**Kick-off: four-wheel-drive robot chassis for courses**

Our customer supplies robotics courses to schools and colleges. Each student group builds a small four-wheel-drive chassis, then adds its own controller, sensors and code. The customer needs 3,000 chassis a year. This is a cheap product, and cost matters in every choice.

**What it must do**
- Carry 1 kg on top, battery included.
- With that load, drive at 0.2 m/s or more on a level floor with fresh cells, and climb the 5° ramps found in school buildings.
- Turn round fully loaded in a lane 350 mm wide, without backing up.
- Pass over a 5 mm cable on the floor.

**Limits**
- It must fit a storage tray of 300 x 175 mm.
- Mass without load: 700 g at most, since the sets are posted.
- Dry indoor use on hard floors and short carpet.

**What it must fit**
- Supply: four AA cells, 6 V.
- The course's motor driver: 43 x 43 mm, four M3 holes on 37 x 37 mm, two channels of 2.5 A peak.
- A standard hobby servo at the front: body 40.5 x 20.5 mm, holes on 49 x 10 mm.
- As an option at each wheel drive, a slotted encoder disc, 26 mm in diameter and 3 mm thick, with a forked light barrier 14 mm wide.
- Plenty of places for small boards and sensors that we can't list yet.

**Building and repair**
- Students build it within 90 minutes with a screwdriver, a small spanner and cutters. They don't solder.
- A teacher can change a motor or a wheel within 10 minutes.

Processes and suppliers are open.

**Design reasoning**

**What a turn on the spot costs**

The 350 mm lane settles the steering. Steered front wheels need room to swing round, so I fix all four wheels and drive the two sides at different speeds. The price is tyre scrub, and that sizes the motors.

I size at the brief's limits: 0.7 kg of chassis plus 1 kg of load puts 1.7 x 9.81 / 4 = 4.2 N on each tyre. At friction 0.8 a sliding tyre resists with 3.3 N. With a wheelbase of 90 mm and a track of 128 mm, the share that the motor must supply is 45/√(45² + 64²) = 0.575, or 1.9 N. On a 65 mm wheel that is 0.062 N m, and 0.078 N m at friction 1. A 5° ramp asks only 16.7 N x sin 5° x 0.0325 m / 4 = 0.012 N m plus rolling drag.

The cheap answer is the plastic TT gearmotor with a shaft out of both sides. At 120:1 on 6 V it runs at 80 rpm unloaded, is rated at 0.04 N m and stalls at 0.17 N m. The loaded turn is over the rating, but it lasts only a second or two and stays under half of stall. Cells sagging to 4.5 V still leave about 0.13 N m before the driver's drop. At 48:1 the same motor would stall near 0.17 x 48/120 = 0.07 N m, barely above the need. At 256:1 it would run at 37 rpm, or 0.13 m/s, which is too slow. Steel-geared motors of some 95 g each, against 30 g, would add about 260 g and break the mass limit.

A 65 mm wheel gives 0.27 m/s unloaded and 0.21 m/s at rated torque. A 50 mm wheel would start at 0.21 m/s, which leaves almost nothing for load.

**Fitting four long motors round a short wheelbase**

Each gearmotor reaches about 54 mm from its axle to the end of the motor. With the motors pointing inward, the axles would have to stand at least 107 mm apart, and the scrub share would rise from 0.575 to 0.64. I point them toward the ends, which allows 90 mm.

A single plate with motors hung below would work mechanically, but driver, battery, servo and sensors would then compete for one surface. Two decks, 32 mm apart, double the surface in the same footprint and enclose the motors. The gearboxes stand 6.75 mm above the lower deck and 2.75 mm below the upper one.

The waist is 93 mm wide. It covers the gearboxes and their screw heads, which end 45.8 mm from the centreline, and leaves 4 mm to the tyres. A 20 mm tongue runs out between the tyres on each side. The rounded ends carry the four standoffs, 181 x 119 mm apart.

The gearboxes' middle planes lie 34 mm off centre. The inner shafts then end 15.6 mm off centre, and an encoder disc centred at 17 mm sits on 2.9 mm of shaft. A cross-shaped slot in the upper deck lets the light barrier hang down beside the gearbox.

**Decks**

I use 3 mm acrylic, laser cut. Aluminium of 1.5 mm weighs about the same but can short the joints of a board laid on it. Polycarbonate is tougher, but its edges discolour under the laser, so it would need routing. Moulded decks need two large tools, while laser cutting lets hole patterns follow the course.

With 10 N at mid-span, the upper deck is weakest beside the middle window, where 38 mm of the waist is left if I ignore the tongues: 5 N x 88 mm / (38 x 3²/6) = 7.7 MPa. Acrylic can craze from about 10 MPa of lasting tension, and the window's corners may double this stress, so it must be worked out there. Stiffness isn't generous either. Spread over the deck, the load gives roughly 2 mm of sag if I take 62 mm, two thirds of the waist, as the width throughout. The bracket tops stand 1 mm below the deck and limit it.

Acrylic dislikes tight screws. At 0.1 N m an M3 thread pulls about 170 N, which gives 14 MPa on the 12 mm² under a standoff. That is the limit for the build sheet at the standoffs, counted above the running torque of the lock nuts; the drives get 0.15 N m.

**Holding the drives square**

Acrylic uprights in slots would be cheaper, but their tabs put sharp inside corners in a brittle sheet at the most loaded joint. I use a 2 mm steel L bracket, stamped at 12,000 a year, pierced both ways round so that one part serves all four corners. The gearbox's 4 mm peg enters a 4.5 mm hole. Two pegs under the foot, 26 mm apart with 0.15 mm of play, hold the toe within about 0.35°. Wheel load and scrub together bend the upright to about 26 MPa at its lower holes.

The motor's acetal shaft is the weaker link: (4.2 N x 20 mm + 2.7 N x 32.5 mm) / 10 mm³ = 17 MPa where its flats begin, if I leave out the steel axle inside it. Acetal yields near 65 MPa but won't bear much abuse, and its fatigue at this sharp step, where the stress reverses with each turn, is still to be calculated.

**Wheels**

Each wheel is a moulded ABS rim with a hollow natural-rubber tyre stretched over it. Similar wheels can be bought, probably for less. I make ours because the socket has to reach 6.1 mm behind the rim to meet the shaft at this track. The flats carry the torque, and two crush ribs, 0.2 mm tight in all, keep the wheel on.

**Leads, build and repair**

We solder a red and a black lead to each motor before packing, and each pair ends in a keyed two-pole plug. All four are wired alike, so each side joins red to red on one driver channel. Two cable ties keep pull off the solder tags. The plugs lie under the upper deck's middle window, and 170 mm of each pair is free beyond its tie. That reaches a driver on either deck.

The students bolt a bracket to each gearmotor, set the four units on the lower deck and screw them on from below. They lay and tie the leads, fit the standoffs, close the upper deck with four screws and push on the tyred wheels. Every screw that they turn is M3. Spring washers at the drives and lock nuts under the standoffs resist shaking.

To change a motor, the wheel, the upper deck, two foot screws, two motor screws and one tie come off. The drive can't be lifted out under the deck, because the foot pegs are 1.2 mm long and the bracket has only 1 mm of headroom.

**Check against the brief**

- Tray: met, 265 x 155 mm.
- Mass: met by estimate, 520 g against 700 g, to be weighed.
- 1 kg load: not shown, even with the load central, until the window's corners and the shafts are worked out; deck sag to be tested.
- Speed: met with 6 V at the motors, 0.21 m/s even at rated torque; the driver's voltage drop is to be tested, and more than about 1.4 V calls for another driver.
- 5° ramp: met on torque, which would do for 10°. Clearance under full load is to be tested, since the nose touches a ramp steeper than about 7°, or roughly 6° when the full load bends the lower deck.
- Lane: met on room. The nose sweeps a 275 mm circle with the load central. The turn itself takes up to 2.8 V at the motors, still to be shown.
- 5 mm cable: met without load, 6.5 mm under the standoff studs; to be tested with 1 kg, which bends the lower deck down there by nearly 1 mm and squashes the tyres. If the studs touch, the standoffs must be turned over, for 7.8 mm under the foot screws.
- Supply and driver: the driver is met on current, as two stalled motors draw 2 A per channel. How far the cells sag in a loaded turn, at nearly 2 A in all, is to be tested. The leads that join two plugs to each channel aren't part of the chassis and must come with the driver.
- Driver, servo and encoder fits: met in plan. The driver needs spacers over the leads, and the servo's depth above the front leads is to be tested. Two of them are drawn 11 mm above the lower deck, where a usual servo reaches down to about 7 mm, so they must be laid lower.
- 90-minute build and 10-minute repair: to be tested.
- Places for boards and sensors: met, with rows of holes and slots in both decks.
- Floors: turning on short carpet is to be tested.
- Cost: not costed. Quotes are needed before release, also for bought wheels.

Some weak spots stay open. Acrylic may crack if the chassis falls off a desk, most likely from the square corners of the encoder slots, which must be rounded. There is no suspension, and play at the gearbox's screws can shift an axle's height by about 0.4 mm, so the builder must check that all four tyres touch. The plastic shaft bearings will wear and let the wheels lean; the supplier must state their life. The crush ribs grip less each time a wheel is refitted, so the rim needs a screw into the shaft's end. Long spinning on the spot overloads the motors, so the course's code must limit it.

design.py (build123d, millimetres) builds the pieces and their assembly, and ends with product, the parts list, where each made piece names the folder of its shop programs. Its other words: bodies: what moves as one, the first standing still; joins: how the copies of a body hold; joints: a tree, each at 0 in the pose drawn; flexible: thin and springy; couples: gears, screws, belts and cables; rolls: how it runs on the floor; cables: drawn only; order: each copy with the way it comes from, and how far; show: about six seconds of the product at work; along: threaded on before the wire is fixed; in_place: wound, tied or threaded where it sits; carries: the load of its use; yearly: how many are made in a year; spec: the ratings, loads, sizes and flows of such a product; drives: what moves each axis; tools: tool points with their payload. Part 1 of 2:

FILE: design.py
"""HC-4WD robot chassis: two acrylic decks on brass standoffs, four gear motors on L brackets, four wheels."""
import math

from build123d import *


UP = (Align.CENTER, Align.CENTER, Align.MIN)
DOWN = (Align.CENTER, Align.CENTER, Align.MAX)
SIDES = (1, -1)

# Layout: the slotted end is the front, at +x
WHEEL_D = 65
WHEEL_W = 27
AXLE_X = 45
AXLE_Z = WHEEL_D / 2
TRACK = 128
AXLE_ABOVE_DECK = 18
DECK_T = 3
DECK_GAP = 32
FLOOR_Z = AXLE_Z - AXLE_ABOVE_DECK  # top face of the lower deck
ROOF_Z = FLOOR_Z + DECK_GAP  # underside of the upper deck
POST_X, POST_Y = 90.5, 59.5
GEARBOX_Y = 34  # middle plane of a gearbox: its inner shaft reaches through the plane of the encoder disc
# name: (end, side, angle of the first spoke from the motor's axis)
CORNERS = {"front left": (1, 1, 0), "front right": (1, -1, 59), "rear right": (-1, -1, 2), "rear left": (-1, 1, 0)}

# Deck outline
END_R = 80
NOSE_X, TAIL_X = 137.5, -127.5
WAIST_W = 93
BAY_X = 81  # outer end of a wheel bay
TONGUE_W, TONGUE_L, TONGUE_R = 20, 144, 3
HORN_R = 1.5
INSIDE_R = 1.5
# Deck openings
HOLE_D = 3  # for the user's sensors and boards
SCREW_HOLE_D = 3.2  # M3, close clearance
TAIL_ROW_X, TAIL_ROW_N, TAIL_PITCH = -120.3, 7, 8.3
TAIL_INNER_X, TAIL_INNER_N = -111.5, 3
TAIL_SLANT_AT, TAIL_SLANT_ANGLE, TAIL_SLANT_N = (-116, 32.2), 45, 4
WIRE_HOLE_AT, WIRE_HOLE_D = (-94, 37), 7.5  # for wires only: the rear motors lie 4 below
BOARD_HOLES = [(-91.5, 25.5), (-19, 25.5), (29, 23), (30, 11.3), (39, 24.5), (51.8, 25.3)]  # on both sides
ODD_HOLE = (35.5, -27.5)
NOSE_RING_R = 77  # the outer row follows the edge
NOSE_RING_X = [POST_X, 98.5, 107, 114.5, 122]
NOSE_HOLES = [(POST_X, 49), (98.5, 44.5), (98.5, 55.5), (103.3, 47.5), (107, 38.5), (107, 50), (115, 32), (115, 42.5), (117.4, 47.7)]  # on both sides
NOSE_ROW_X, NOSE_ROW_N, NOSE_PITCH = 131, 3, 7.2
TAIL_WINDOW = dict(base=-76, half=17.5, apex=-91.5, r=4.5)  # centres of its corners
MIDDLE_WINDOW = dict(base=-2.7, half=21.5, apex=18, r=6)
ENCODER_Y = 17  # cross slots for an optional 26 x 3 encoder disc; its forked light barrier hangs through the upper deck
DISC_SLOT = (30, 5)
BARRIER_SLOT = (6, 16)
SERVO_X = 86
SERVO_WINDOW, SERVO_WINDOW_R = (41, 21), 0.8  # standard-size hobby servo, 40.5 x 20.5
SERVO_HOLE_PITCH, SERVO_HOLE_D = (49, 10.4), 4.5
SERVO_SLOT = (4.5, 2.5)
SIDE_SLOT_Y, SIDE_SLOT_W, SIDE_SLOT_END = 26, 5, 111
SIDE_SLOT_START = {1: 67, -1: 64}
CROSS_SLOT_X, CROSS_SLOT = 121, (63, 4)
SLANT_SLOT_AT, SLANT_SLOT, SLANT_SLOT_ANGLE = (106.5, 47.5), (28, 4), 35  # in the lower deck
DRIVER_HOLE_PITCH = 37  # in the lower deck, for a 43 x 43 two-channel H-bridge board
TIE_X, TIE_SLOT, TIE_WEB = 65, (3.5, 3), 6  # in the lower deck, two slots for each cable tie

# Bracket
BRACKET_T = 2
BRACKET_R = 1.5
BRACKET_W, BRACKET_H = 20, 31  # the upright
FOOT_W, FOOT_START, FOOT_END = 37, 5.5, 22.5  # the foot widens beyond the bend; lengths from the back of the upright
BRACKET_CORNER, BRACKET_INSIDE_R = 2, 1
FOOT_HOLE_Y, FOOT_HOLE_PITCH = 16.5, 16
FOOT_PEG_Y, FOOT_PEG_PITCH = 11, 26
FOOT_PEG_H, FOOT_PEG_PLAY, FOOT_PEG_LEAD = 1.2, 0.15, 0.3  # the pegs stand in holes of the deck and hold the toe within 0.35 degrees
PILOT_PLAY = 0.5  # a TT gear motor takes a 4.5 hole for its locating peg

# Rim: z is the axle, the show side looks to +z
LIP_D = 53
LIP_W = 2.5
LIP_R = 0.9
MOUTH_D, FLARE_DEPTH = 48.6, 2.5
BORE_D = 44.4
RIM_WALL = 2
LEDGE_W, LEDGE_T = 1, 1.3  # a ring in the bore joins the spokes' tips
DRAFT = 1
BEAD_W = 2.4
BEAD_RIB_H, BEAD_RIB_W = 1.2, 1.2
SPOKES = 5
SPOKE_T = 2.4
SPOKE_TIP_W = 7.4
SPOKE_TAPER = 11  # each flank
SPOKE_DRAFT = 8
SPOKE_ROOT_R = 3
SPOKE_EDGE_R = 1
SPOKE_TIP_Z = 8.7
HUB_Z = 10.7
DISH_D, DISH_FLOOR_D, DISH_DEPTH, DISH_R = 14, 11, 3.5, 1
BOSS_D, BOSS_H = 7, 1.2  # in the middle of the dish
RIB_T = 1.2
RIB_HUB_Z, RIB_TIP_Z = -4, 1
SOCKET_OD = 9.2
SOCKET_DEPTH = 8
GRIP_RIB_H, GRIP_RIB_R, GRIP_RIB_LEAD = 0.1, 0.25, 2  # a crush rib on each flat of the socket: 0.2 tight on the shaft
SOCKET_CORE = (4.2, 2.9)
CORE_DRAFT = 0.6
ROOT_R = 0.5
LEAD_IN = 0.4

# Tyre
TYRE_WALL = 2.2
TYRE_STRETCH = 1.2  # the bore is so much under the rim's seat
CROWN = 0.3
SHOULDER_R = 1.5
TREAD_DEPTH = 0.7
TREAD_PITCHES = 30
TREAD_W = 25.6
TREAD_ROWS, ROW_PITCH = 6, 4.2
RING_GROOVE_W = 1.3
CROSS_GROOVE_W = 1.7
CROSS_GROOVE = [(1.2, -14), (-0.9, -4.2), (-0.9, -0.3), (0.9, 0.3), (0.9, 4.2), (-1.2, 14)]  # (round the tyre, along the axle)

# TT gear motor 1:120, bought as one unit: the output is the z axis, the wheel goes on at +z, the motor lies at +x
BOX_NOSE, BOX_END, NECK_END = -11.3, 25.7, 37.2
BOX_W, BOX_T, BOX_WALL, BOX_R = 22.5, 18.8, 1.3, 5
NECK_T = 17.5
LUG_L, LUG_W, LUG_T, LUG_HOLE = 5, 5, 2.6, 2.8
MOUNT_X, MOUNT_PITCH, MOUNT_D = 20.5, 17.5, 3.1
CASE_SCREW_X, CASE_SCREW_PITCH, CASE_SCREW_D, CASE_SCREW_L = 23.2, 10.8, 2, 10
CASE_SCREW_SEAT = 7.6
MOUNT_BOSS_D, SCREW_BOSS_D = 4.6, 4.4
CORNER_PEG_AT, CORNER_PEG_D, CORNER_PEG_L = (-8.3, 8.25), 1.4, 2
PEG_X, PEG_D, PEG_H = 11, 4, 2
BEARING_RING_D, BEARING_RING_H = 7.2, 0.6
THRUST_D, HUB_D = 8, 4
HOOK_X, HOOK = 32.5, (2, 3, 1.6)
SHAFT_D, SHAFT_FLATS, SHAFT_OUT = 5.4, 3.7, 9
SHAFT_HOLE_D, SHAFT_HOLE_L = 1.8, 4  # in each end
PIN_D = 2
PLAY = 0.1
MODULE = 0.5
PRESSURE_ANGLE = 20
BACKLASH = 0.08
SHIFT = 0.3  # of the 8- and 9-tooth pinions
Z_MOTOR, Z_CROWN, Z_SMALL, Z_LARGE, Z_PINION, Z_WHEEL = 8, 30, 9, 36, 15, 30
CROWN_RATIO, LARGE_RATIO, SPUR_RATIO = Z_CROWN / Z_MOTOR, Z_LARGE / Z_SMALL, Z_WHEEL / Z_PINION  # from the motor: 3.75 x 4 x 2 x 4 = 120
PIN_X = MODULE * (Z_PINION + Z_WHEEL) / 2
CROWN_LEVELS = (-4.05, -2.8, -1.65, 0.9)  # underside, tooth roots, tooth tips, top of its pinion
CROWN_TOOTH = [(7.5, 1.05, 0.25), (8.2, 1.4, 0.1)]  # (radius, width at the root, width at the tip)
SECOND_LEVELS = (-1.4, 0.6, 5.3)  # underside, top of the wheel, top of the pinion
THIRD_LEVELS = (3.2, 5, 7.9)
OUTPUT_LEVELS = (5.5, 7.6)
PINION_X, PINION_L = 17, 4
CAN_D, CAN_FLATS, CAN_L, CAN_WALL = 20, 15, 20, 0.5  # size 130
CAN_END = BOX_END + CAN_L
NOSE_BOSS_D, NOSE_BOSS_L = 6, 1.6
CAP_L, CAP_BOSS_D, CAP_BOSS_L = 5, 10, 2
CAP_END = CAN_END + CAP_L
MAGNET_BORE, MAGNET_L = 13.4, 12
ARMATURE_X, ARMATURE_D, ARMATURE_L = 35, 12.8, 8
COMMUTATOR_D = 4
TAG_X, TAG_Y, TAG_W, TAG_T = CAN_END + 1.6, 7, 2.2, 0.3
HOLDER = (3.2, 8, 0.6)  # the brush holder stands out between the tags
STRAP_T, STRAP_W, STRAP_RING_D = 0.7, 6, 14

# Hardware: M3 x 0.5
# Tightened to 0.1 N m at the standoffs and 0.15 at the drives, which keeps acrylic and ABS under 15 MPa
M3 = 3
POST_AF, POST_STUD, POST_DEPTH = 5, 8, 7
HEAD_D, HEAD_H = 5.6, 2.4
NUT_AF, NUT_H = 5.5, 2.4
LOCK_NUT_H = 4
WASHER, SPRING_WASHER = (7, 0.5), (6.2, 0.8)  # across, thick
DECK_SCREW_L, MOTOR_SCREW_L, FOOT_SCREW_L = 8, 25, 8
FOOT_SCREW_REACH = FOOT_SCREW_L - WASHER[1] - SPRING_WASHER[1]

# Motor leads
LEAD_D = 1.2
PLUG = (7.5, 7.3, 4.1)  # JST XH, 2 poles
PLUG_PITCH = 2.5
PLUG_X, PLUG_Y = 7, 10.5  # under the middle window
# From the upper and from the lower solder tag: (x, y, height over the lower deck, heading) on the way down, and y under the tie
LEAD_WAYS = {1: [(88, 16, 19, (-0.5, -0.6, -0.8)), (77, 5, 4, (-1, -0.7, -0.8))], -1: [(91.5, 16, 7, (-0.3, -1, -0.6)), (81, 3, 1, (-1, -0.5, -0.1))]}
LEAD_LANES = {1: 1.5 * LEAD_D, -1: 0.5 * LEAD_D}
LEAD_STRAIGHT = 6  # they lie side by side under the tie
LEAD_LEVEL = {1: 0.6, -1: 1.9}  # along the middle the rear leads lie on the front ones
LEAD_LOOP_X = 52  # the spare length turns back here, beyond the middle
TIE_W, TIE_T, TIE_HEAD = 2.5, 1, (4.5, 4.5, 3.5)

BRACKET_X = AXLE_X + (PEG_X + MOUNT_X) / 2  # midway between the gearbox's peg and its screws
BRACKET_Y = GEARBOX_Y - BOX_T / 2 - BRACKET_T  # back of the upright
PILOT_HOLES = [(side * (MOUNT_X - PEG_X) / 2, AXLE_ABOVE_DECK) for side in SIDES]
UPRIGHT_HOLES = [(x, z + side * MOUNT_PITCH / 2) for x, z in PILOT_HOLES for side in SIDES]
FOOT_HOLES = [(side * FOOT_HOLE_PITCH / 2, FOOT_HOLE_Y) for side in SIDES]
FOOT_PEGS = [(side * FOOT_PEG_PITCH / 2, FOOT_PEG_Y) for side in SIDES]
FOOT_PEG_D = HOLE_D - FOOT_PEG_PLAY
SEAT_R = BORE_D / 2 + RIM_WALL  # where the tyre's beads sit
SOCKET_FLOOR_Z = GEARBOX_Y + BOX_T / 2 + SHAFT_OUT - TRACK / 2
SOCKET_MOUTH_Z = SOCKET_FLOOR_Z - SOCKET_DEPTH
WAIST_Z = SPOKE_TIP_Z - SPOKE_T  # the bore is narrowest at the back of the spokes
DISH_FLOOR_Z = HUB_Z - DISH_DEPTH
DISC_R = BORE_D / 2 + RIM_WALL / 2  # the spokes end inside the barrel


def both_sides(points):
    return [(x, side * y) for x, y in points for side in SIDES]


def rounded_triangle(base, half, apex, r):
    with BuildSketch() as window:
        Polygon((base, half), (base, -half), (apex, 0), align=None)
        offset(amount=r)
    return window.sketch


def flatted(d, flats):
    """A circle with two flats across y."""
    with BuildSketch() as section:
        Circle(d / 2)
        Rectangle(2 * d, flats, mode=Mode.INTERSECT)
    return section.sketch


def deck_plan():
    # The outline and the openings of both decks
    nose_centre, tail_centre = NOSE_X - END_R, TAIL_X + END_R
    with BuildSketch() as plan:
        with Locations(((NOSE_X + TAIL_X) / 2, 0)):
            SlotCenterToCenter(nose_centre - tail_centre, 2 * END_R)
        with Locations(*both_sides([(0, WAIST_W / 2 + END_R / 2)])):
            Rectangle(2 * BAY_X, END_R, mode=Mode.SUBTRACT)  # wheel bays
        fillet([v for v in plan.vertices() if abs(v.Y) > WAIST_W / 2 + 1], HORN_R)
        RectangleRounded(TONGUE_W, TONGUE_L, TONGUE_R)
        fillet([v for v in plan.vertices() if abs(abs(v.Y) - WAIST_W / 2) < 0.01], INSIDE_R)

        # Windows and slots
        add(rounded_triangle(**TAIL_WINDOW), mode=Mode.SUBTRACT)
        with GridLocations(2 * AXLE_X, 2 * ENCODER_Y, 2, 2):
            Rectangle(*DISC_SLOT, mode=Mode.SUBTRACT)
            Rectangle(*BARRIER_SLOT, mode=Mode.SUBTRACT)
        with Locations((CROSS_SLOT_X, 0)):
            SlotOverall(*CROSS_SLOT, rotation=90, mode=Mode.SUBTRACT)

        # Rows of holes at both ends
        for x, count, pitch in ((TAIL_ROW_X, TAIL_ROW_N, TAIL_PITCH), (TAIL_INNER_X, TAIL_INNER_N, TAIL_PITCH), (NOSE_ROW_X, NOSE_ROW_N, NOSE_PITCH)):
            with Locations((x, 0)), GridLocations(0, pitch, 1, count):
                Circle(HOLE_D / 2, mode=Mode.SUBTRACT)
        step = Vector(TAIL_PITCH, 0).rotate(Axis.Z, TAIL_SLANT_ANGLE)
        slant = [(TAIL_SLANT_AT[0] + k * step.X, TAIL_SLANT_AT[1] + k * step.Y) for k in range(TAIL_SLANT_N)]
        ring = [(x, math.sqrt(NOSE_RING_R**2 - (x - nose_centre) ** 2)) for x in NOSE_RING_X]
        with Locations(*both_sides(slant + ring)):
            Circle(HOLE_D / 2, mode=Mode.SUBTRACT)
        with GridLocations(2 * POST_X, 2 * POST_Y, 2, 2):
            Circle(SCREW_HOLE_D / 2, mode=Mode.SUBTRACT)
    return plan.sketch


def make_upper_deck():
    with BuildPart() as deck:
        extrude(deck_plan(), amount=DECK_T, dir=(0, 0, 1))
        with BuildSketch():
            add(rounded_triangle(**MIDDLE_WINDOW))  # the motor plugs are reached through it
            with Locations((SERVO_X, 0)):  # servo seat
                RectangleRounded(*SERVO_WINDOW, SERVO_WINDOW_R)
                with GridLocations(*SERVO_HOLE_PITCH, 2, 2):
                    Circle(SERVO_HOLE_D / 2)
                with GridLocations(SERVO_HOLE_PITCH[0], 0, 2, 1):
                    SlotOverall(*SERVO_SLOT)
            for side, start in SIDE_SLOT_START.items():
                with Locations(((start + SIDE_SLOT_END) / 2, side * SIDE_SLOT_Y)):
                    SlotOverall(SIDE_SLOT_END - start, SIDE_SLOT_W)
        extrude(amount=DECK_T, mode=Mode.SUBTRACT)
        with Locations(*both_sides(NOSE_HOLES + BOARD_HOLES), ODD_HOLE):
            Hole(HOLE_D / 2)
        with Locations(*both_sides([WIRE_HOLE_AT])):
            Hole(WIRE_HOLE_D / 2)
    return deck.part


def make_lower_deck():
    with BuildPart() as deck:
        extrude(deck_plan(), amount=DECK_T, dir=(0, 0, 1))
        with BuildSketch():
            for side in SIDES:
                with Locations((SLANT_SLOT_AT[0], side * SLANT_SLOT_AT[1])):
                    SlotOverall(*SLANT_SLOT, rotation=-side * SLANT_SLOT_ANGLE)
            with GridLocations(2 * TIE_X, TIE_WEB + TIE_SLOT[1], 2, 2):
                RectangleRounded(*TIE_SLOT, 0.4)
        extrude(amount=DECK_T, mode=Mode.SUBTRACT)
        with Locations(*[Pos(0, 0, -FLOOR_Z) * place for place in BRACKETS]):  # for the brackets' pegs and screws
            with Locations(*FOOT_PEGS):
                Hole(HOLE_D / 2)
            with Locations(*FOOT_HOLES):
                Hole(SCREW_HOLE_D / 2)
        with GridLocations(DRIVER_HOLE_PITCH, DRIVER_HOLE_PITCH, 2, 2):
            Hole(SCREW_HOLE_D / 2)
    return deck.part


def make_bracket():
    """The foot lies on z = 0 and runs to +y, under the gearbox; the back of the upright is y = 0."""
    with BuildPart() as bracket:
        with BuildSketch(Plane.YZ) as section:
            Polygon((0, 0), (FOOT_END, 0), (FOOT_END, BRACKET_T), (BRACKET_T, BRACKET_T), (BRACKET_T, BRACKET_H), (0, BRACKET_H), align=None)
            fillet(section.vertices().sort_by_distance((0, 0, 0))[1], BRACKET_R)
            fillet(section.vertices().sort_by_distance((0, 0, 0))[0], BRACKET_R + BRACKET_T)
        extrude(amount=BRACKET_W / 2, both=True)
        with BuildSketch(), Locations((0, (FOOT_START + FOOT_END) / 2)):
            RectangleRounded(FOOT_W, FOOT_END - FOOT_START, BRACKET_CORNER)
        extrude(amount=BRACKET_T)
        fillet(bracket.edges(Select.NEW).filter_by(Axis.Z), BRACKET_INSIDE_R)
        fillet(bracket.edges().filter_by(Axis.Y).group_by(Axis.Z)[-1], BRACKET_CORNER)

        # Hole pattern of a TT gear motor, both ways round, so that one bracket serves all four corners
        with Locations(Plane.XZ):
            with Locations(*UPRIGHT_HOLES):
                Cylinder(SCREW_HOLE_D / 2, 2 * BRACKET_T, mode=Mode.SUBTRACT)
            with Locations(*PILOT_HOLES):
                Cylinder((PEG_D + PILOT_PLAY) / 2, 2 * BRACKET_T, mode=Mode.SUBTRACT)

        # Two holes tapped M3, and two half-sheared pegs
        with Locations(*FOOT_HOLES):
            Hole(M3 / 2)
        with Locations(*FOOT_PEGS):
            Cylinder(FOOT_PEG_D / 2, FOOT_PEG_H, align=DOWN)
            with Locations((0, 0, BRACKET_T)):
                Cylinder(FOOT_PEG_D / 2, FOOT_PEG_H, align=DOWN, mode=Mode.SUBTRACT)
        chamfer(bracket.edges().group_by(Axis.Z)[0], FOOT_PEG_LEAD)
    return bracket.part


def bore_r(z):
    """Inside of the rim's barrel, drafted both ways from its waist."""
    return BORE_D / 2 + math.tan(math.radians(DRAFT)) * abs(z - WAIST_Z)


def barrel_section():
    """A lip and a bead rib on each side hold the tyre's beads."""
    face = WHEEL_W / 2
    lip, flare = face - LIP_W, face - FLARE_DEPTH
    rib = lip - BEAD_W
    half = [(SEAT_R, rib - BEAD_RIB_W - 0.2), (SEAT_R + BEAD_RIB_H, rib - BEAD_RIB_W), (SEAT_R + BEAD_RIB_H, rib - 0.1), (SEAT_R, rib),
            (SEAT_R, lip), (LIP_D / 2, lip + 0.2), (LIP_D / 2, face), (MOUTH_D / 2, face)]
    bore = [(bore_r(z), z) for z in (flare, WAIST_Z, -flare)]
    with BuildSketch() as section:
        Polygon(*[(r, -z) for r, z in half[::-1]], *half, *bore, align=None)
        fillet([v for v in section.vertices() if abs(v.Y) == face], LIP_R)
        fillet([v for v in section.vertices() if abs(v.Y) == flare and v.X < SEAT_R], FLARE_DEPTH)
        fillet([v for v in section.vertices() if abs(v.X - SEAT_R) < 0.01], ROOT_R)
    return section.sketch


def disc_back():
    """Back of the dished hub and of the spokes, from the axle outward."""
    wall = SPOKE_T * 0.7
    shoulder = (DISH_D / 2 + wall, HUB_Z - SPOKE_T)
    with BuildLine() as back:
        Polyline((0, DISH_FLOOR_Z - SPOKE_T), (DISH_FLOOR_D / 2 + wall, DISH_FLOOR_Z - SPOKE_T), shoulder)
        TangentArc(shoulder, (BORE_D / 2, WAIST_Z), tangent=(1, 0))
        Line((BORE_D / 2, WAIST_Z), (DISC_R, WAIST_Z))
        fillet(back.vertices().sort_by_distance(shoulder)[0], DISH_R)
    return back.line


def spoke_window():
    """The room between two tapered spokes, which opens toward the show side."""
    flank, middle = Vector(1, 0).rotate(Axis.Z, -SPOKE_TAPER), Vector(1, 0).rotate(Axis.Z, 180 / SPOKES)
    tip = Vector(BORE_D / 2, SPOKE_TIP_W / 2)
    root, far = middle * (tip.cross(flank).Z / middle.cross(flank).Z), tip + flank * 3 * RIM_WALL
    with BuildPart() as window:
        with BuildSketch(Plane.XY.offset(WAIST_Z - 0.5)) as plan:
            Polygon(root, far, middle * BORE_D, Vector(far.X, -far.Y).rotate(Axis.Z, 360 / SPOKES), align=None)
            fillet(plan.vertices().sort_by_distance((0, 0, 0))[0], SPOKE_ROOT_R)
        extrude(amount=WHEEL_W / 2 - WAIST_Z, taper=-SPOKE_DRAFT)
    return window.part


def spoke_rib():
    with BuildPart() as rib:
        with BuildSketch(Plane.XZ):
            Polygon((SOCKET_OD / 2 - 1, RIB_HUB_Z), (DISC_R, RIB_TIP_Z), (DISC_R, WAIST_Z + 1), (DISH_D / 2 + 1.4, HUB_Z - 1.5),
                    (DISH_FLOOR_D / 2 + 0.7, DISH_FLOOR_Z - 1), (SOCKET_OD / 2 - 1, DISH_FLOOR_Z - 1), align=None)
        extrude(amount=RIB_T, both=True)
        with BuildSketch(Plane.YZ), Locations((0, RIB_HUB_Z)):
            Trapezoid(RIB_T, WHEEL_W / 2 - RIB_HUB_Z, 90 + CORE_DRAFT, align=(Align.CENTER, Align.MIN))
        extrude(amount=BORE_D, mode=Mode.INTERSECT)
    return rib.part


def make_rim():
    with BuildPart() as rim:
        # Crowned spokes round a dished hub
        with BuildSketch(Plane.XZ) as disc:
            with BuildLine():
                add(disc_back())
                Polyline((DISH_D / 2, HUB_Z), (DISH_FLOOR_D / 2, DISH_FLOOR_Z), (0, DISH_FLOOR_Z), (0, DISH_FLOOR_Z - SPOKE_T))
                TangentArc((DISH_D / 2, HUB_Z), (DISC_R, SPOKE_TIP_Z), tangent=(1, 0))
                Line((DISC_R, WAIST_Z), (DISC_R, SPOKE_TIP_Z))
            make_face()
            fillet([v for v in disc.vertices() if min(abs(v.X - DISH_D / 2), abs(v.X - DISH_FLOOR_D / 2)) < 0.01], DISH_R)
        revolve(axis=Axis.Z)
        with PolarLocations(0, SPOKES):
            add(spoke_window(), mode=Mode.SUBTRACT)
        front = max((f for f in rim.faces() if f.normal_at().Z > 0.9), key=lambda f: f.area)
        fillet([e for e in front.edges() if e.geom_type != GeomType.CIRCLE], SPOKE_EDGE_R)

        # Barrel
        with BuildSketch(Plane.XZ):
            add(barrel_section())
        revolve(axis=Axis.Z)

        # Socket tube, and a rib behind each spoke
        with BuildSketch(Plane.XY.offset(SOCKET_MOUTH_Z)):
            Circle(SOCKET_OD / 2)
        extrude(amount=DISH_FLOOR_Z - SPOKE_T / 2 - SOCKET_MOUTH_Z, taper=-CORE_DRAFT)
        fillet(rim.edges(Select.NEW).filter_by(GeomType.CIRCLE), DISH_R)
        with PolarLocations(0, SPOKES):
            add(spoke_rib())
        fillet(rim.edges(Select.NEW), ROOT_R)

        # Ring in the bore, and boss in the dish
        with BuildSketch(Plane.XZ) as ledge:
            with Locations((BORE_D / 2, WAIST_Z + LEDGE_T / 2)):
                Rectangle(2 * LEDGE_W, LEDGE_T)
            fillet(ledge.vertices().group_by(Axis.X)[0].sort_by(Axis.Y)[-1], ROOT_R)
        revolve(axis=Axis.Z)
        with Locations((0, 0, DISH_FLOOR_Z)):
            Cylinder(BOSS_D / 2, BOSS_H, align=UP)
        fillet(rim.edges(Select.LAST).filter_by(GeomType.CIRCLE), ROOT_R)

        # Socket for the 5.4 x 3.7 flatted shaft of a TT gear motor, cored out behind its floor
        with BuildSketch(Plane.XY.offset(SOCKET_MOUTH_Z)):
            add(flatted(SHAFT_D, SHAFT_FLATS))
        extrude(amount=SOCKET_DEPTH, mode=Mode.SUBTRACT)
        chamfer(rim.faces().sort_by(Axis.Z)[0].inner_wires()[0].edges(), LEAD_IN)
        with Locations(*both_sides([(0, SHAFT_FLATS / 2 + GRIP_RIB_R - GRIP_RIB_H)])), Locations((0, 0, SOCKET_MOUTH_Z + GRIP_RIB_LEAD)):
            Cylinder(GRIP_RIB_R, SOCKET_DEPTH - GRIP_RIB_LEAD, align=UP)
            Cone(GRIP_RIB_H, GRIP_RIB_R, GRIP_RIB_LEAD - LEAD_IN, align=DOWN)
        with BuildSketch(Plane.XY.offset(SOCKET_FLOOR_Z)):
            SlotOverall(*SOCKET_CORE)
        extrude(amount=DISH_FLOOR_Z + BOSS_H - SPOKE_T - SOCKET_FLOOR_Z, taper=CORE_DRAFT, mode=Mode.SUBTRACT)
    return rim.part


def tyre_section(inset):
    """Solid half section over the tread blocks, or so much lower."""
    r, half = WHEEL_D / 2 - inset, WHEEL_W / 2
    with BuildSketch() as section:
        with BuildLine():
            ThreePointArc((r - CROWN, -half), (r, 0), (r - CROWN, half))
            Polyline((r - CROWN, half), (0, half), (0, -half), (r - CROWN, -half))
        make_face()
        fillet(section.vertices().group_by(Axis.X)[-1], SHOULDER_R)
    return section.sketch


def tyre_hollow():
    """Half section of all that lies inside the tyre: the rim's room and the air chamber."""
    half, lip = WHEEL_W / 2, WHEEL_W / 2 - LIP_W
    bore, roof = SEAT_R - TYRE_STRETCH / 2, WHEEL_D / 2 - TREAD_DEPTH - TYRE_WALL
    side = [(bore, lip - BEAD_W + 0.1), (bore, lip), (LIP_D / 2, lip + 0.2), (LIP_D / 2 + 0.4, half), (LIP_D / 2 + 0.4, half + 1), (0, half + 1)]
    chamber = [(roof - CROWN / 2, half - TYRE_WALL), (LIP_D / 2 + 1.9, half - TYRE_WALL), (LIP_D / 2 + 0.9, lip - BEAD_W + 0.1)]
    with BuildSketch() as section:
        with BuildLine():
            Polyline(*chamber, *side, *[(r, -z) for r, z in (chamber + side)[::-1]])
            ThreePointArc((chamber[0][0], -chamber[0][1]), (roof, 0), chamber[0])
        make_face()
        fillet([v for v in section.vertices() if v.X > LIP_D / 2 + 0.5], 0.5)
    return section.sketch


def tread_blocks():
    """One pitch of the tread: six blocks between two wavy cross grooves, rooted in the carcass."""
    half = (math.pi * WHEEL_D / TREAD_PITCHES - CROSS_GROOVE_W) / 2
    with BuildPart() as blocks:
        with BuildSketch(Plane.XZ):
            add(tyre_section(0))
            with Locations((WHEEL_D / 2, 0)), GridLocations(0, ROW_PITCH, 1, TREAD_ROWS - 1):
                Rectangle(WHEEL_D, RING_GROOVE_W, mode=Mode.SUBTRACT)
            with Locations((WHEEL_D / 2, 0)):
                Rectangle(2 * TREAD_DEPTH + TYRE_WALL + CROWN, TREAD_W, mode=Mode.INTERSECT)
        revolve(axis=Axis.Z)
        with BuildSketch(Plane.YZ):
            Polygon(*[(y + half, z) for y, z in CROSS_GROOVE], *[(y - half, z) for y, z in CROSS_GROOVE[::-1]], align=None)
        extrude(amount=WHEEL_D, dir=(1, 0, 0), mode=Mode.INTERSECT)
    return blocks.part


def make_tyre():
    with BuildPart() as tyre:
        with BuildSketch(Plane.XZ):
            add(tyre_section(TREAD_DEPTH))
            add(tyre_hollow(), mode=Mode.SUBTRACT)
        revolve(axis=Axis.Z)
        with PolarLocations(0, TREAD_PITCHES, start_angle=180 / TREAD_PITCHES):
            add(tread_blocks())
    return tyre.part


# The bought gear motor


def spur(teeth, shift=0.0):
    """Involute outline, one tooth on +x."""
    alpha = math.radians(PRESSURE_ANGLE)
    pitch = MODULE * teeth / 2
    base, root, tip = pitch * math.cos(alpha), pitch - MODULE * (1.25 - shift), pitch + MODULE * (1 + shift)
    thickness = MODULE * (math.pi / 2 + 2 * shift * math.tan(alpha)) - BACKLASH / 2

    def flank(r, k, way):
        roll = math.acos(min(base / r, 1))
        angle = 2 * math.pi * k / teeth + way * (thickness / (2 * pitch) + math.tan(alpha) - alpha - math.tan(roll) + roll)
        return r * math.cos(angle), r * math.sin(angle)

    start = max(base, root)
    with BuildSketch() as outline:
        with BuildLine():
            for k in range(teeth):
                for way in SIDES:
                    ThreePointArc(*[flank(r, k, way) for r in (start, (start + tip) / 2, tip)])
                Line(flank(tip, k, -1), flank(tip, k, 1))
                gap = [flank(root, k, 1), flank(root, k + 1, -1)]
                Polyline(*([flank(start, k, 1), *gap, flank(start, k + 1, -1)] if start > root else gap))
        make_face()
    return outline.sketch


def gearbox_half(side):
    """side 1 is the cover, toward the wheel; side -1 is the base, which lies on the bracket."""
    half, room = BOX_T / 2, BOX_T / 2 - BOX_WALL
    align = UP if side > 0 else DOWN
    with BuildPart() as box:
        with BuildSketch() as plan:
            with Locations(((BOX_NOSE + BOX_END) / 2, 0)):
                Rectangle(BOX_END - BOX_NOSE, BOX_W)
            fillet(plan.vertices().group_by(Axis.X)[0], BOX_R)
        extrude(amount=side * half)
        fillet(box.faces().sort_by(Axis.Z)[-1 if side > 0 else 0].edges().sort_by(Axis.X)[:-1], 0.6)
        extrude(offset(plan.sketch, -BOX_WALL, mode=Mode.PRIVATE), amount=room, dir=(0, 0, side), mode=Mode.SUBTRACT)
        with BuildSketch(Plane.YZ.offset(BOX_END)):  # neck round the motor
            add(flatted(BOX_W - 0.1, NECK_T))
            add(flatted(CAN_D, CAN_FLATS), mode=Mode.SUBTRACT)
            Rectangle(BOX_W, BOX_T, align=(Align.CENTER, align[2]), mode=Mode.INTERSECT)
        extrude(amount=NECK_END - BOX_END)
        with Locations((HOOK_X, 0, side * NECK_T / 2)):
            Box(*HOOK, align=align)
        with Locations((BOX_NOSE - LUG_L / 2, 0)):
            Box(LUG_L, LUG_W, LUG_T / 2, align=align)
            Hole(LUG_HOLE / 2)
        mounts, screws = both_sides([(MOUNT_X, MOUNT_PITCH / 2)]), both_sides([(CASE_SCREW_X, CASE_SCREW_PITCH / 2)])
        with Locations(*mounts):
            Cylinder(MOUNT_BOSS_D / 2, room, align=align)
        with Locations(*screws):
            Cylinder(SCREW_BOSS_D / 2, room, align=align)
        with Locations(*both_sides([CORNER_PEG_AT])):  # pegs of the base locate the cover
            Cylinder(CORNER_PEG_D, room, align=align)
            Cylinder(CORNER_PEG_D / 2, CORNER_PEG_L, align=UP, mode=Mode.SUBTRACT if side > 0 else Mode.ADD)
        with Locations(*mounts):
            Hole(MOUNT_D / 2)
        if side > 0:
            with Locations((0, 0, half)):
                Cylinder(BEARING_RING_D / 2, BEARING_RING_H, align=UP)
            with Locations(*[(x, y, half) for x, y in screws]):
                CounterBoreHole(CASE_SCREW_D / 2 + PLAY, 1.9, half - CASE_SCREW_SEAT)
        else:
            with Locations((PEG_X, 0, -half)):
                Cylinder(PEG_D / 2, PEG_H, align=DOWN)  # locating peg
            chamfer(box.edges().group_by(Axis.Z)[0], LEAD_IN)
            with Locations((PIN_X, 0, -room)):
                Cylinder(HUB_D / 2, room + CROWN_LEVELS[0] - PLAY, align=UP)  # seat of the crown gear
            with Locations(*screws):
                Cylinder(CASE_SCREW_D / 2, CASE_SCREW_L / 2, align=DOWN, mode=Mode.SUBTRACT)
        with Locations((PIN_X, 0)):
            Cylinder(PIN_D / 2, BOX_T - 1, mode=Mode.SUBTRACT)
        Hole((SHAFT_D + PLAY) / 2)  # plain bearing of the output
        with Locations((BOX_END, 0)):
            Cylinder(NOSE_BOSS_D / 2, 2 * NOSE_BOSS_L, rotation=(0, 90, 0), mode=Mode.SUBTRACT)
    return box.part


def make_gearbox_base():
    return gearbox_half(-1)


def make_gearbox_cover():
    return gearbox_half(1)


def make_gearbox_screw():
    with BuildPart() as screw:
        Cylinder(1.75, 1.4, align=UP)
        fillet(screw.edges().sort_by(Axis.Z)[-1], 0.7)
        with Locations((0, 0, 1.4)), PolarLocations(0, 2, angular_range=180):
            Box(2, 0.5, 0.9, align=DOWN, mode=Mode.SUBTRACT)
        Cylinder(CASE_SCREW_D / 2, CASE_SCREW_L, align=DOWN)
    return screw.part


def make_gear_pin():
    with BuildPart() as pin:
        Cylinder(PIN_D / 2, BOX_T - 1)
    return pin.part


def make_output_axle():
    with BuildPart() as axle:
        Cylinder(PIN_D / 2, BOX_T + SHAFT_OUT)
    return axle.part


def shaft_end(side, start):
    """Round in its bearing, with two flats outside the gearbox."""
    with BuildPart() as end:
        with BuildSketch(Plane.XY.offset(start)):
            Circle(SHAFT_D / 2)
        extrude(amount=side * (BOX_T / 2 + BEARING_RING_H) - start)
        with BuildSketch(Plane.XY.offset(side * (BOX_T / 2 + BEARING_RING_H))):
            add(flatted(SHAFT_D, SHAFT_FLATS))
        extrude(amount=side * (SHAFT_OUT - BEARING_RING_H))
        chamfer(end.faces().sort_by(Axis.Z)[-1 if side > 0 else 0].edges(), 0.3)
        with Locations((0, 0, side * (BOX_T / 2 + SHAFT_OUT))):
            Cylinder(SHAFT_HOLE_D / 2, 2 * SHAFT_HOLE_L, mode=Mode.SUBTRACT)
    return end.part


def make_output_gear():
    low, high = OUTPUT_LEVELS
    with BuildPart() as gear:
        with BuildSketch(Plane.XY.offset(low)):
            add(spur(Z_LARGE, -SHIFT))
        extrude(amount=high - low)
        with Locations((0, 0, high)):
            Cylinder(THRUST_D / 2, BOX_T / 2 - BOX_WALL - PLAY - high, align=UP)  # thrust collar
        add(shaft_end(1, high))
        add(make_output_axle(), mode=Mode.SUBTRACT)
    return gear.part


def make_inner_shaft():
    with BuildPart() as shaft:
        add(shaft_end(-1, SECOND_LEVELS[0] - PLAY))
        with Locations((0, 0, BOX_WALL + PLAY - BOX_T / 2)):
            Cylinder(THRUST_D / 2, 1, align=UP)  # thrust collar
        add(make_output_axle(), mode=Mode.SUBTRACT)
    return shaft.part


def compound_gear(levels, wheel, pinion, hub_from=None):
    low, step, high = levels
    with BuildPart() as gear:
        with BuildSketch(Plane.XY.offset(low)):
            add(wheel)
        extrude(amount=step - low)
        with BuildSketch(Plane.XY.offset(step)):
            add(pinion)
        extrude(amount=high - step)
        if hub_from:
            with Locations((0, 0, hub_from)):
                Cylinder(HUB_D / 2, low - hub_from, align=UP)
        Hole((PIN_D + PLAY) / 2)
    return gear.part


def make_second_gear():
    return compound_gear(SECOND_LEVELS, spur(Z_LARGE, -SHIFT), spur(Z_PINION))


def make_third_gear():
    return compound_gear(THIRD_LEVELS, spur(Z_WHEEL), spur(Z_SMALL, SHIFT), CROWN_LEVELS[-1] + PLAY)


def make_crown_gear():
    low, root, tip, high = CROWN_LEVELS
    with BuildPart() as gear:
        with Locations((0, 0, low)):
            Cylinder(CROWN_TOOTH[-1][0] + PLAY, root - low, align=UP)
        for r, wide, narrow in CROWN_TOOTH:
            with BuildSketch(Plane.YZ.offset(r)):
                Polygon((-wide / 2, root), (wide / 2, root), (narrow / 2, tip), (-narrow / 2, tip), align=None)
        tooth = loft(ruled=True, mode=Mode.PRIVATE)
        with PolarLocations(0, Z_CROWN):
            add(tooth)
        with BuildSketch(Plane.XY.offset(root)):
            add(spur(Z_SMALL, SHIFT))
        extrude(amount=high - root)
        Hole((PIN_D + PLAY) / 2)
    return gear.part


def make_motor_pinion():
    with BuildPart() as pinion:
        with BuildSketch(Plane.YZ.offset(PINION_X)):
            add(spur(Z_MOTOR, SHIFT), rotation=180 / Z_MOTOR - 90)
            Circle(PIN_D / 2, mode=Mode.SUBTRACT)
        extrude(amount=PINION_L)
    return pinion.part


def make_motor_can():
    with BuildPart() as can:
        with BuildSketch(Plane.YZ.offset(BOX_END)):
            add(flatted(CAN_D, CAN_FLATS))
        extrude(amount=CAN_L)
        with BuildSketch(Plane.YZ.offset(BOX_END + CAN_WALL)):
            add(flatted(CAN_D - 2 * CAN_WALL, CAN_FLATS - 2 * CAN_WALL))
        extrude(amount=CAN_L, mode=Mode.SUBTRACT)
        with BuildSketch(Plane.YZ.offset(BOX_END)):  # front bush
            Circle(NOSE_BOSS_D / 2)
        extrude(amount=-NOSE_BOSS_L)
        with BuildSketch(Plane.YZ):
            Circle((PIN_D + PLAY / 2) / 2)
        extrude(amount=CAN_END, mode=Mode.SUBTRACT)
    return can.part


def make_motor_magnet():
    with BuildPart() as magnet:
        with BuildSketch(Plane.YZ.offset(ARMATURE_X)):
            add(flatted(CAN_D - 2 * CAN_WALL, CAN_FLATS - 4 * CAN_WALL))
            Circle(MAGNET_BORE / 2, mode=Mode.SUBTRACT)
            with Locations((3, 0)):
                Rectangle(CAN_D, CAN_D, align=(Align.MIN, Align.CENTER), mode=Mode.INTERSECT)
        extrude(amount=MAGNET_L / 2, both=True)
    return magnet.part


def make_motor_rotor():
    """Shaft and three-pole stack."""
    with BuildPart() as rotor:
        with BuildSketch(Plane.YZ.offset(ARMATURE_X)):
            Circle(ARMATURE_D / 2)
            Circle(ARMATURE_D / 2 - 1, mode=Mode.SUBTRACT)
            with PolarLocations(ARMATURE_D / 2, 3, 60):
                Rectangle(4, 1.6, mode=Mode.SUBTRACT)
            with PolarLocations(0, 3):
                Rectangle(ARMATURE_D / 2 - 0.5, 1.8, align=(Align.MIN, Align.CENTER))
            Circle(2)
        extrude(amount=ARMATURE_L / 2, both=True)
        with BuildSketch(Plane.YZ.offset(PINION_X)):
            Circle(PIN_D / 2)
        extrude(amount=CAP_END + CAP_BOSS_L + 1 - PINION_X)
        with BuildSketch(Plane.YZ.offset(BOX_END + CAN_WALL + PLAY)):  # thrust sleeve
            Circle(1.6)
        extrude(amount=ARMATURE_X - BOX_END - 1)
    return rotor.part


def make_motor_winding():
    coil_end = ARMATURE_X + ARMATURE_L / 2 + 1.5
    with BuildPart() as winding:
        with BuildSketch(Plane.XZ.offset(-2.2)):
            with Locations((ARMATURE_X, 0)):
                RectangleRounded(ARMATURE_L + 3, 4.8, 1.5)
                Rectangle(ARMATURE_L, 1.8, mode=Mode.SUBTRACT)
        coil = extrude(amount=-2.5, mode=Mode.PRIVATE)
        for k in range(3):
            add(coil.rotate(Axis.X, 120 * k))
        with BuildSketch(Plane.YZ.offset(coil_end - 0.5)):
            Circle(3)
            Circle(PIN_D / 2, mode=Mode.SUBTRACT)
        extrude(amount=1.5)
        with BuildSketch(Plane.YZ.offset(coil_end)):
            Circle(COMMUTATOR_D / 2)
            Circle(PIN_D / 2, mode=Mode.SUBTRACT)
        extrude(amount=CAP_END - 1.2 - PLAY - coil_end)
    return winding.part


def make_motor_brush():
    """A leaf that lies on the commutator and comes out as a solder tag."""
    level = -CAN_FLATS / 2
    with BuildPart() as brush:
        with Locations((TAG_X, COMMUTATOR_D / 2, level)):
            Box(TAG_W, TAG_T, 1 - level, align=(Align.CENTER, Align.MIN, Align.MIN))
            Box(TAG_W, TAG_Y + 1.2 - COMMUTATOR_D / 2, TAG_T, align=(Align.CENTER, Align.MIN, Align.MAX))
        with Locations((TAG_X, TAG_Y, level)):
            Hole(0.5)
    return brush.part


def other_brush():
    """The second brush is the first, turned over."""
    return Location((TAG_X, 0, 0), (0, 0, 180)) * Location((-TAG_X, 0, 0))


def make_motor_end_cap():
    with BuildPart() as cap:
        with BuildSketch(Plane.YZ.offset(CAN_END)):
            add(flatted(CAN_D, CAN_FLATS))
        extrude(amount=CAP_L)
        fillet(cap.faces().sort_by(Axis.X)[-1].edges(), 1.5)
        with BuildSketch(Plane.YZ.offset(CAN_END)):
            add(flatted(CAN_D - 3, CAN_FLATS - 3))
        extrude(amount=CAP_L - 1.2, mode=Mode.SUBTRACT)
        with BuildSketch(Plane.YZ.offset(CAP_END)):  # rear bush
            Circle(CAP_BOSS_D / 2)
        extrude(amount=CAP_BOSS_L)
        with BuildSketch(Plane.YZ.offset(CAN_END)):
            Circle((PIN_D + PLAY / 2) / 2)
        extrude(amount=CAP_L + CAP_BOSS_L, mode=Mode.SUBTRACT)
        with Locations((TAG_X, 0, -CAN_FLATS / 2)):
            Box(*HOLDER, align=DOWN)
        with Locations(Location(), other_brush()):
            add(make_motor_brush(), mode=Mode.SUBTRACT)
    return cap.part


def make_motor_strap():
    start = HOOK_X - 3
    with BuildPart() as strap:
        with BuildSketch(Plane.XZ) as loop:
            with Locations((start, 0)):
                Rectangle(CAP_END + STRAP_T - start, NECK_T + 2 * STRAP_T, align=(Align.MIN, Align.CENTER))
                fillet(loop.vertices().group_by(Axis.X)[-1], 1.5 + STRAP_T)
                Rectangle(CAP_END - start, NECK_T, align=(Align.MIN, Align.CENTER), mode=Mode.SUBTRACT)
            fillet([v for v in loop.vertices() if abs(v.X - CAP_END) < 0.01], 1.5)
        extrude(amount=STRAP_W / 2, both=True)
        with BuildSketch(Plane.YZ.offset(CAP_END)):
            Circle(STRAP_RING_D / 2)
        extrude(amount=STRAP_T)
        with BuildSketch(Plane.YZ.offset(CAP_END)):
            Circle(CAP_BOSS_D / 2 + PLAY)
        extrude(amount=STRAP_T, mode=Mode.SUBTRACT)
        with Locations((HOOK_X, 0)):
            Box(HOOK[0], HOOK[1] + 2 * PLAY, 2 * NECK_T, mode=Mode.SUBTRACT)
    return strap.part


# Other bought parts


def make_standoff():
    with BuildPart() as post:
        Cylinder(0.59 * POST_AF, DECK_GAP, align=UP)
        chamfer(post.edges().filter_by(GeomType.CIRCLE), 0.4)
        with BuildSketch():
            RegularPolygon(POST_AF / 2, 6, major_radius=False)
        extrude(amount=DECK_GAP, mode=Mode.INTERSECT)
        with Locations((0, 0, DECK_GAP)):
            Cylinder(M3 / 2, POST_DEPTH, align=DOWN, mode=Mode.SUBTRACT)
        Cylinder(M3 / 2, POST_STUD, align=DOWN)
        chamfer(post.edges().group_by(Axis.Z)[0], 0.3)
    return post.part


def pan_screw(length):
    """ISO 7045 M3."""
    with BuildPart() as screw:
        with BuildSketch(Plane.XZ):
            with BuildLine():
                Polyline((1.6, HEAD_H), (0, HEAD_H), (0, -length), (M3 / 2 - 0.35, -length), (M3 / 2, 0.35 - length), (M3 / 2, 0), (HEAD_D / 2, 0), (HEAD_D / 2, 1))
                TangentArc((HEAD_D / 2, 1), (1.6, HEAD_H), tangent=(0, 1))
            make_face()
        revolve(axis=Axis.Z)
        with BuildSketch(Plane.XZ):
            Polygon((-1.5, HEAD_H), (-0.5, 0.8), (0.5, 0.8), (1.5, HEAD_H), align=None)
        wing = extrude(amount=0.35, both=True, mode=Mode.PRIVATE)
        with PolarLocations(0, 2, angular_range=180):
            add(wing, mode=Mode.SUBTRACT)
    return screw.part


def make_deck_screw():
    return pan_screw(DECK_SCREW_L)


def make_motor_screw():
    return pan_screw(MOTOR_SCREW_L)


def make_foot_screw():
    """With captive washers; the plain one bears on z = 0."""
    with BuildPart() as screw:
        with Locations((0, 0, FOOT_SCREW_L - FOOT_SCREW_REACH)):
            add(pan_screw(FOOT_SCREW_L))
        Cylinder(WASHER[0] / 2, WASHER[1], align=UP)
        with Locations((0, 0, WASHER[1])):
            Cylinder(SPRING_WASHER[0] / 2, SPRING_WASHER[1], align=UP)
    return screw.part


def hex_nut():
    """ISO 4032 M3."""
    with BuildPart() as nut:
        Cylinder(0.58 * NUT_AF, NUT_H, align=UP)
        chamfer(nut.edges().filter_by(GeomType.CIRCLE), 0.35)
        with BuildSketch():
            RegularPolygon(NUT_AF / 2, 6, major_radius=False)
        extrude(amount=NUT_H, mode=Mode.INTERSECT)
        Hole(M3 / 2)
    return nut.part


def make_motor_nut():
    """With a captive spring washer, which bears on z = 0."""
    with BuildPart() as nut:
        Cylinder(SPRING_WASHER[0] / 2, SPRING_WASHER[1], align=UP)
        Hole(SCREW_HOLE_D / 2)
        with Locations((0, 0, SPRING_WASHER[1])):
            add(hex_nut())
    return nut.part


def make_standoff_nut():
    """ISO 10511 M3, with a nylon insert."""
    with BuildPart() as nut:
        add(hex_nut())
        with Locations((0, 0, NUT_H)):
            Cone(2.6, 2.2, LOCK_NUT_H - NUT_H, align=UP)
        Hole(M3 / 2)
    return nut.part


def make_cable_tie():
    """Closed round four leads and the web between its two slots; z = 0 is the top of the lower deck."""
    web, bundle = TIE_WEB / 2, 2 * LEAD_D + 0.2
    with BuildSketch() as inside:
        Polygon((web, -DECK_T), (web, 0), (bundle, LEAD_D), (-bundle, LEAD_D), (-web, 0), (-web, -DECK_T), align=None)
    with BuildPart() as tie:
        with BuildSketch(Plane.YZ):
            add(inside.sketch)
            offset(amount=TIE_T)
            add(inside.sketch, mode=Mode.SUBTRACT)
        extrude(amount=TIE_W / 2, both=True)
        with Locations((0, 0, LEAD_D)):
            Box(*TIE_HEAD, align=UP)
    return tie.part


def make_motor_plug():
    """JST XH housing, lying flat; the leads enter at +x."""
    length, width, height = PLUG
    with BuildPart() as plug:
        Box(*PLUG, align=UP)
        with Locations((0, 0, height)), GridLocations(0, 2 * PLUG_PITCH - 0.6, 1, 2):
            Box(length - 2, 0.7, 0.7, align=UP)  # keys
        with Locations((-length / 2, 0, height / 2)), GridLocations(0, PLUG_PITCH, 1, 2):
            Box(length, 0.9, 0.9, mode=Mode.SUBTRACT)  # sockets
    return plug.part


# Places


def drive_place(end, side, y=GEARBOX_Y):
    """x toward the nearer end of the chassis, z out along the axle."""
    return Plane((end * AXLE_X, side * y, AXLE_Z), x_dir=(end, 0, 0), z_dir=(0, side, 0)).location

DRIVES = [drive_place(end, side) for end, side, _ in CORNERS.values()]
WHEELS = [drive_place(end, side, TRACK / 2) * Rot(0, 0, angle) for end, side, angle in CORNERS.values()]
OUTPUTS, THIRDS, SECONDS, CROWNS, ROTORS = [], [], [], [], []
for place, (_, _, angle) in zip(DRIVES, CORNERS.values()):
    OUTPUTS.append(place * Rot(0, 0, angle))
    THIRDS.append(place * Pos(PIN_X, 0) * Rot(0, 0, -LARGE_RATIO * angle))
    SECONDS.append(place * Rot(0, 0, 180 + LARGE_RATIO * SPUR_RATIO * angle))
    CROWNS.append(place * Pos(PIN_X, 0) * Rot(0, 0, -LARGE_RATIO**2 * SPUR_RATIO * angle))
    ROTORS.append(place * Rot(-LARGE_RATIO**2 * SPUR_RATIO * CROWN_RATIO * angle, 0, 0))
BRACKETS = [Location((end * BRACKET_X, side * BRACKET_Y, FLOOR_Z), (0, 0, 90 - 90 * side)) for end, side, _ in CORNERS.values()]
POSTS = [Location((end * POST_X, side * POST_Y, FLOOR_Z)) for end, side, _ in CORNERS.values()]
PLUGS = [Location((-end * PLUG_X, side * PLUG_Y, FLOOR_Z), (0, 0, 90 + 90 * end)) for end, side, _ in CORNERS.values()]
MOUNTS = [place * Pos(MOUNT_X, side * MOUNT_PITCH / 2) for place in DRIVES for side in SIDES]

if __name__ == "__main__":
    bracket, rim, tyre, standoff, plug, tie = make_bracket(), make_rim(), make_tyre(), make_standoff(), make_motor_plug(), make_cable_tie()
    standoff_nut, motor_nut = make_standoff_nut(), make_motor_nut()
    deck_screw, motor_screw, foot_screw = make_deck_screw(), make_motor_screw(), make_foot_screw()
    base, cover, case_screw, pin = make_gearbox_base(), make_gearbox_cover(), make_gearbox_screw(), make_gear_pin()
    output, axle, inner_shaft = make_output_gear(), make_output_axle(), make_inner_shaft()
    third, second, crown, pinion = make_third_gear(), make_second_gear(), make_crown_gear(), make_motor_pinion()
    can, magnet, rotor, winding = make_motor_can(), make_motor_magnet(), make_motor_rotor(), make_motor_winding()
    cap, brush, strap = make_motor_end_cap(), make_motor_brush(), make_motor_strap()
    assembly = Compound(children=[
        Location((0, 0, FLOOR_Z - DECK_T)) * make_lower_deck(),  # Lower deck-1
        Location((0, 0, ROOF_Z)) * make_upper_deck(),  # Upper deck-1
        *[place * standoff for place in POSTS],  # Standoff
        *[place * Pos(0, 0, DECK_GAP + DECK_T) * deck_screw for place in POSTS],  # Deck screw
        *[place * Pos(0, 0, -DECK_T) * Rot(180, 0, 0) * standoff_nut for place in POSTS],  # Standoff nut
        *[place * bracket for place in BRACKETS],  # Bracket
        *[place * Pos(x, y, -DECK_T) * Rot(180, 0, 0) * foot_screw for place in BRACKETS for x, y in FOOT_HOLES],  # Foot screw
        *[place * Pos(0, 0, BOX_T / 2) * motor_screw for place in MOUNTS],  # Motor screw
        *[place * Pos(0, 0, -BOX_T / 2 - BRACKET_T) * Rot(180, 0, 0) * motor_nut for place in MOUNTS],  # Motor nut
        *[place * rim for place in WHEELS],  # Rim
        *[place * tyre for place in WHEELS],  # Tyre
        *[place * base for place in DRIVES],  # Gearbox base
        *[place * cover for place in DRIVES],  # Gearbox cover
        *[place * Pos(CASE_SCREW_X, side * CASE_SCREW_PITCH / 2, CASE_SCREW_SEAT) * case_screw for place in DRIVES for side in SIDES],  # Gearbox screw
        *[place * Pos(PIN_X, 0) * pin for place in DRIVES],  # Gear pin
        *[place * output for place in OUTPUTS],  # Output gear
        *[place * axle for place in OUTPUTS],  # Output axle
        *[place * inner_shaft for place in OUTPUTS],  # Inner shaft
        *[place * third for place in THIRDS],  # Third gear
        *[place * second for place in SECONDS],  # Second gear
        *[place * crown for place in CROWNS],  # Crown gear
        *[place * pinion for place in ROTORS],  # Motor pinion
        *[place * rotor for place in ROTORS],  # Motor rotor
        *[place * winding for place in ROTORS],  # Motor winding
        *[place * can for place in DRIVES],  # Motor can
        *[place * Rot(turn, 0, 0) * magnet for place in DRIVES for turn in (0, 180)],  # Motor magnet
        *[place * cap for place in DRIVES],  # Motor end cap
        *[place * turn * brush for place in DRIVES for turn in (Location(), other_brush())],  # Motor brush
        *[place * strap for place in DRIVES],  # Motor strap
        *[place * plug for place in PLUGS],  # Motor plug
        *[Location((end * TIE_X, 0, FLOOR_Z)) * tie for end in SIDES],  # Cable tie
    ])

GEAR_MOTOR = "double-shaft TT gearmotor, 120:1 gearbox, 3-6 V; on 6 V 80 rpm, stalled 0.17 N m and 1 A"
# piece: (copies in one gear motor, material, finish, grams)
GEAR_MOTOR_PARTS = {
    "Gearbox base": (1, "ABS", "#e6d21e plastic", 3.3),
    "Gearbox cover": (1, "ABS", "#e6d21e plastic", 3.3),
    "Gearbox screw": (2, "steel", "zinc steel", 0.3),
    "Gear pin": (1, "steel", "steel", 0.4),
    "Output gear": (1, "acetal (POM)", "white plastic", 1),
    "Output axle": (1, "steel", "steel", 0.7),
    "Inner shaft": (1, "acetal (POM)", "white plastic", 0.5),
    "Third gear": (1, "acetal (POM)", "white plastic", 0.5),
    "Second gear": (1, "acetal (POM)", "white plastic", 0.7),
    "Crown gear": (1, "acetal (POM)", "white plastic", 0.5),
    "Motor pinion": (1, "acetal (POM)", "white plastic", 0.1),
    "Motor rotor": (1, "steel", "steel", 4.7),
    "Motor winding": (1, "copper", "copper", 2.5),
    "Motor can": (1, "steel", "zinc steel", 5.6),
    "Motor magnet": (2, "ferrite", "dark grey plastic", 2),
    "Motor end cap": (1, "PA6", "#dcd8c8 plastic", 0.9),
    "Motor brush": (2, "phosphor bronze", "copper", 0.1),
    "Motor strap": (1, "PVC", "clear", 0.3),
}
RATED_TORQUE, STALL_TORQUE = 0.04, 0.17  # N m
WHEEL_SPEED = 480  # degrees a second without load; 370 at the rated torque
PAYLOAD_KG = 1


def xyz(place, x=0, y=0, z=0):
    return [round(v, 3) for v in (place * Pos(x, y, z)).position]


def copies(piece, n, each=1):
    """The copies of a piece at corner n."""
    return [f"{piece}-{(n - 1) * each + k + 1}" for k in range(each)]


def every(piece, each=1):
    return [copy for n in range(1, len(CORNERS) + 1) for copy in copies(piece, n, each)]


def lead(end, side, tag):
    """From the upper (1) or the lower (-1) solder tag down to the lower deck, under the tie, past the middle and back to the plug: 220 long."""
    lane, socket, level = LEAD_LANES[tag], PLUG_Y - tag * PLUG_PITCH / 2, LEAD_LEVEL[end]
    loop_r, along, back = (socket - lane) / 2, (-1, 0, 0), (1, 0, 0)
    points = [(AXLE_X + TAG_X, GEARBOX_Y - CAN_FLATS / 2 - TAG_T, AXLE_ABOVE_DECK + tag * TAG_Y, (0, -1, 0)), *LEAD_WAYS[tag],
              *[(TIE_X + way * LEAD_STRAIGHT / 2, lane, LEAD_D / 2, along) for way in SIDES],
              (TIE_X - 1.5 * LEAD_STRAIGHT, lane, level, along), (-LEAD_LOOP_X, lane, level, along),
              (-LEAD_LOOP_X - loop_r, lane + loop_r, level, (0, 1, 0)), (-LEAD_LOOP_X, socket, level, back),
              (-PLUG_X - PLUG[0] / 2, socket, PLUG[2] / 2, back)]
    through = [["frame", [end * x, side * y, FLOOR_Z + z], [end * u, side * v, w]] for x, y, z, (u, v, w) in points]
    plus = tag == -end * side  # red is on the motor's own +y tag, which lies below in two of the corners
    return {"d": LEAD_D, "finish": "red plastic" if plus else "black plastic", "through": through}


bodies, joints, couples, drives, joins, cables, drive_steps, wheel_steps = {"frame": []}, [], [], [], [], [], [], []
for n, (name, (end, side, _)) in enumerate(CORNERS.items(), 1):
    place, out, back = DRIVES[n - 1], [0, side, 0], [0, -side, 0]
    wheel, third_gear, second_gear, crown_gear, motor = (f"{name} {what}" for what in ("wheel", "third gear", "second gear", "crown gear", "rotor"))
    bodies[wheel] = [f"{piece}-{n}" for piece in ("Output gear", "Output axle", "Inner shaft", "Rim", "Tyre")]
    bodies[third_gear], bodies[second_gear], bodies[crown_gear] = [f"Third gear-{n}"], [f"Second gear-{n}"], [f"Crown gear-{n}"]
    bodies[motor] = [f"{piece}-{n}" for piece in ("Motor rotor", "Motor winding", "Motor pinion")]
    for body, x in ((wheel, 0), (third_gear, PIN_X), (second_gear, 0), (crown_gear, PIN_X)):
        joints.append({"name": body, "type": "hinge", "on": "frame", "moves": body, "at": xyz(place, x), "axis": [0, 1, 0]})
    joints.append({"name": motor, "type": "hinge", "on": "frame", "moves": motor, "at": xyz(place, ARMATURE_X), "axis": [end, 0, 0]})
    couples += [
        {"follows": third_gear, "drive": wheel, "ratio": -LARGE_RATIO, "between": [f"Third gear-{n}", f"Output gear-{n}"]},
        {"follows": second_gear, "drive": third_gear, "ratio": -SPUR_RATIO, "between": [f"Second gear-{n}", f"Third gear-{n}"]},
        {"follows": crown_gear, "drive": second_gear, "ratio": -LARGE_RATIO, "between": [f"Crown gear-{n}", f"Second gear-{n}"]},
        {"follows": motor, "drive": crown_gear, "ratio": side * CROWN_RATIO, "between": [f"Motor pinion-{n}", f"Crown gear-{n}"]},
    ]
    drives.append({"joint": wheel, "by": [f"Motor can-{n}", f"Motor rotor-{n}"], "rated": RATED_TORQUE, "peak": STALL_TORQUE, "speed": WHEEL_SPEED, "brake": False})
    joins += [
        [f"Rim-{n}", f"Output gear-{n}", "press"],  # the flats carry the torque, the crush ribs keep the wheel on
        [f"Tyre-{n}", f"Rim-{n}", "press"],  # stretched over the lip, with its beads behind the ribs
        [f"Motor plug-{n}", "Lower deck-1", "rests"],  # it lies loose there, kept by its tied leads until it is plugged in
    ]
    cables += [lead(end, side, tag) for tag in SIDES]
    drive_steps += [
        {"group": f"{name} drive", "steps": [
            {"put": [copy for piece, (each, *_) in GEAR_MOTOR_PARTS.items() for copy in copies(piece, n, each)]},
            {"put": [f"Bracket-{n}"], "from": back, "travel": 35},
            {"put": copies("Motor screw", n, 2), "from": out, "travel": 35},
            {"put": copies("Motor nut", n, 2), "from": back, "travel": 12},
        ]},
        {"put": [f"@{name} drive"], "from": [0, 0, 1], "travel": 40},
        {"put": copies("Foot screw", n, 2), "from": [0, 0, -1], "travel": 12},
    ]
    wheel_steps += [
        {"group": f"{name} tyred rim", "steps": [{"put": [f"Rim-{n}"]}, {"put": [f"Tyre-{n}"], "from": out, "travel": 30}]},
        {"put": [f"@{name} tyred rim"], "from": out, "travel": 35},
    ]
TIES = ["Cable tie-1", "Cable tie-2"]
joins += [[copy, "Lower deck-1", "tie"] for copy in TIES]


product = {
    "name": "HC-4WD robot chassis",
    "yearly": 3000,
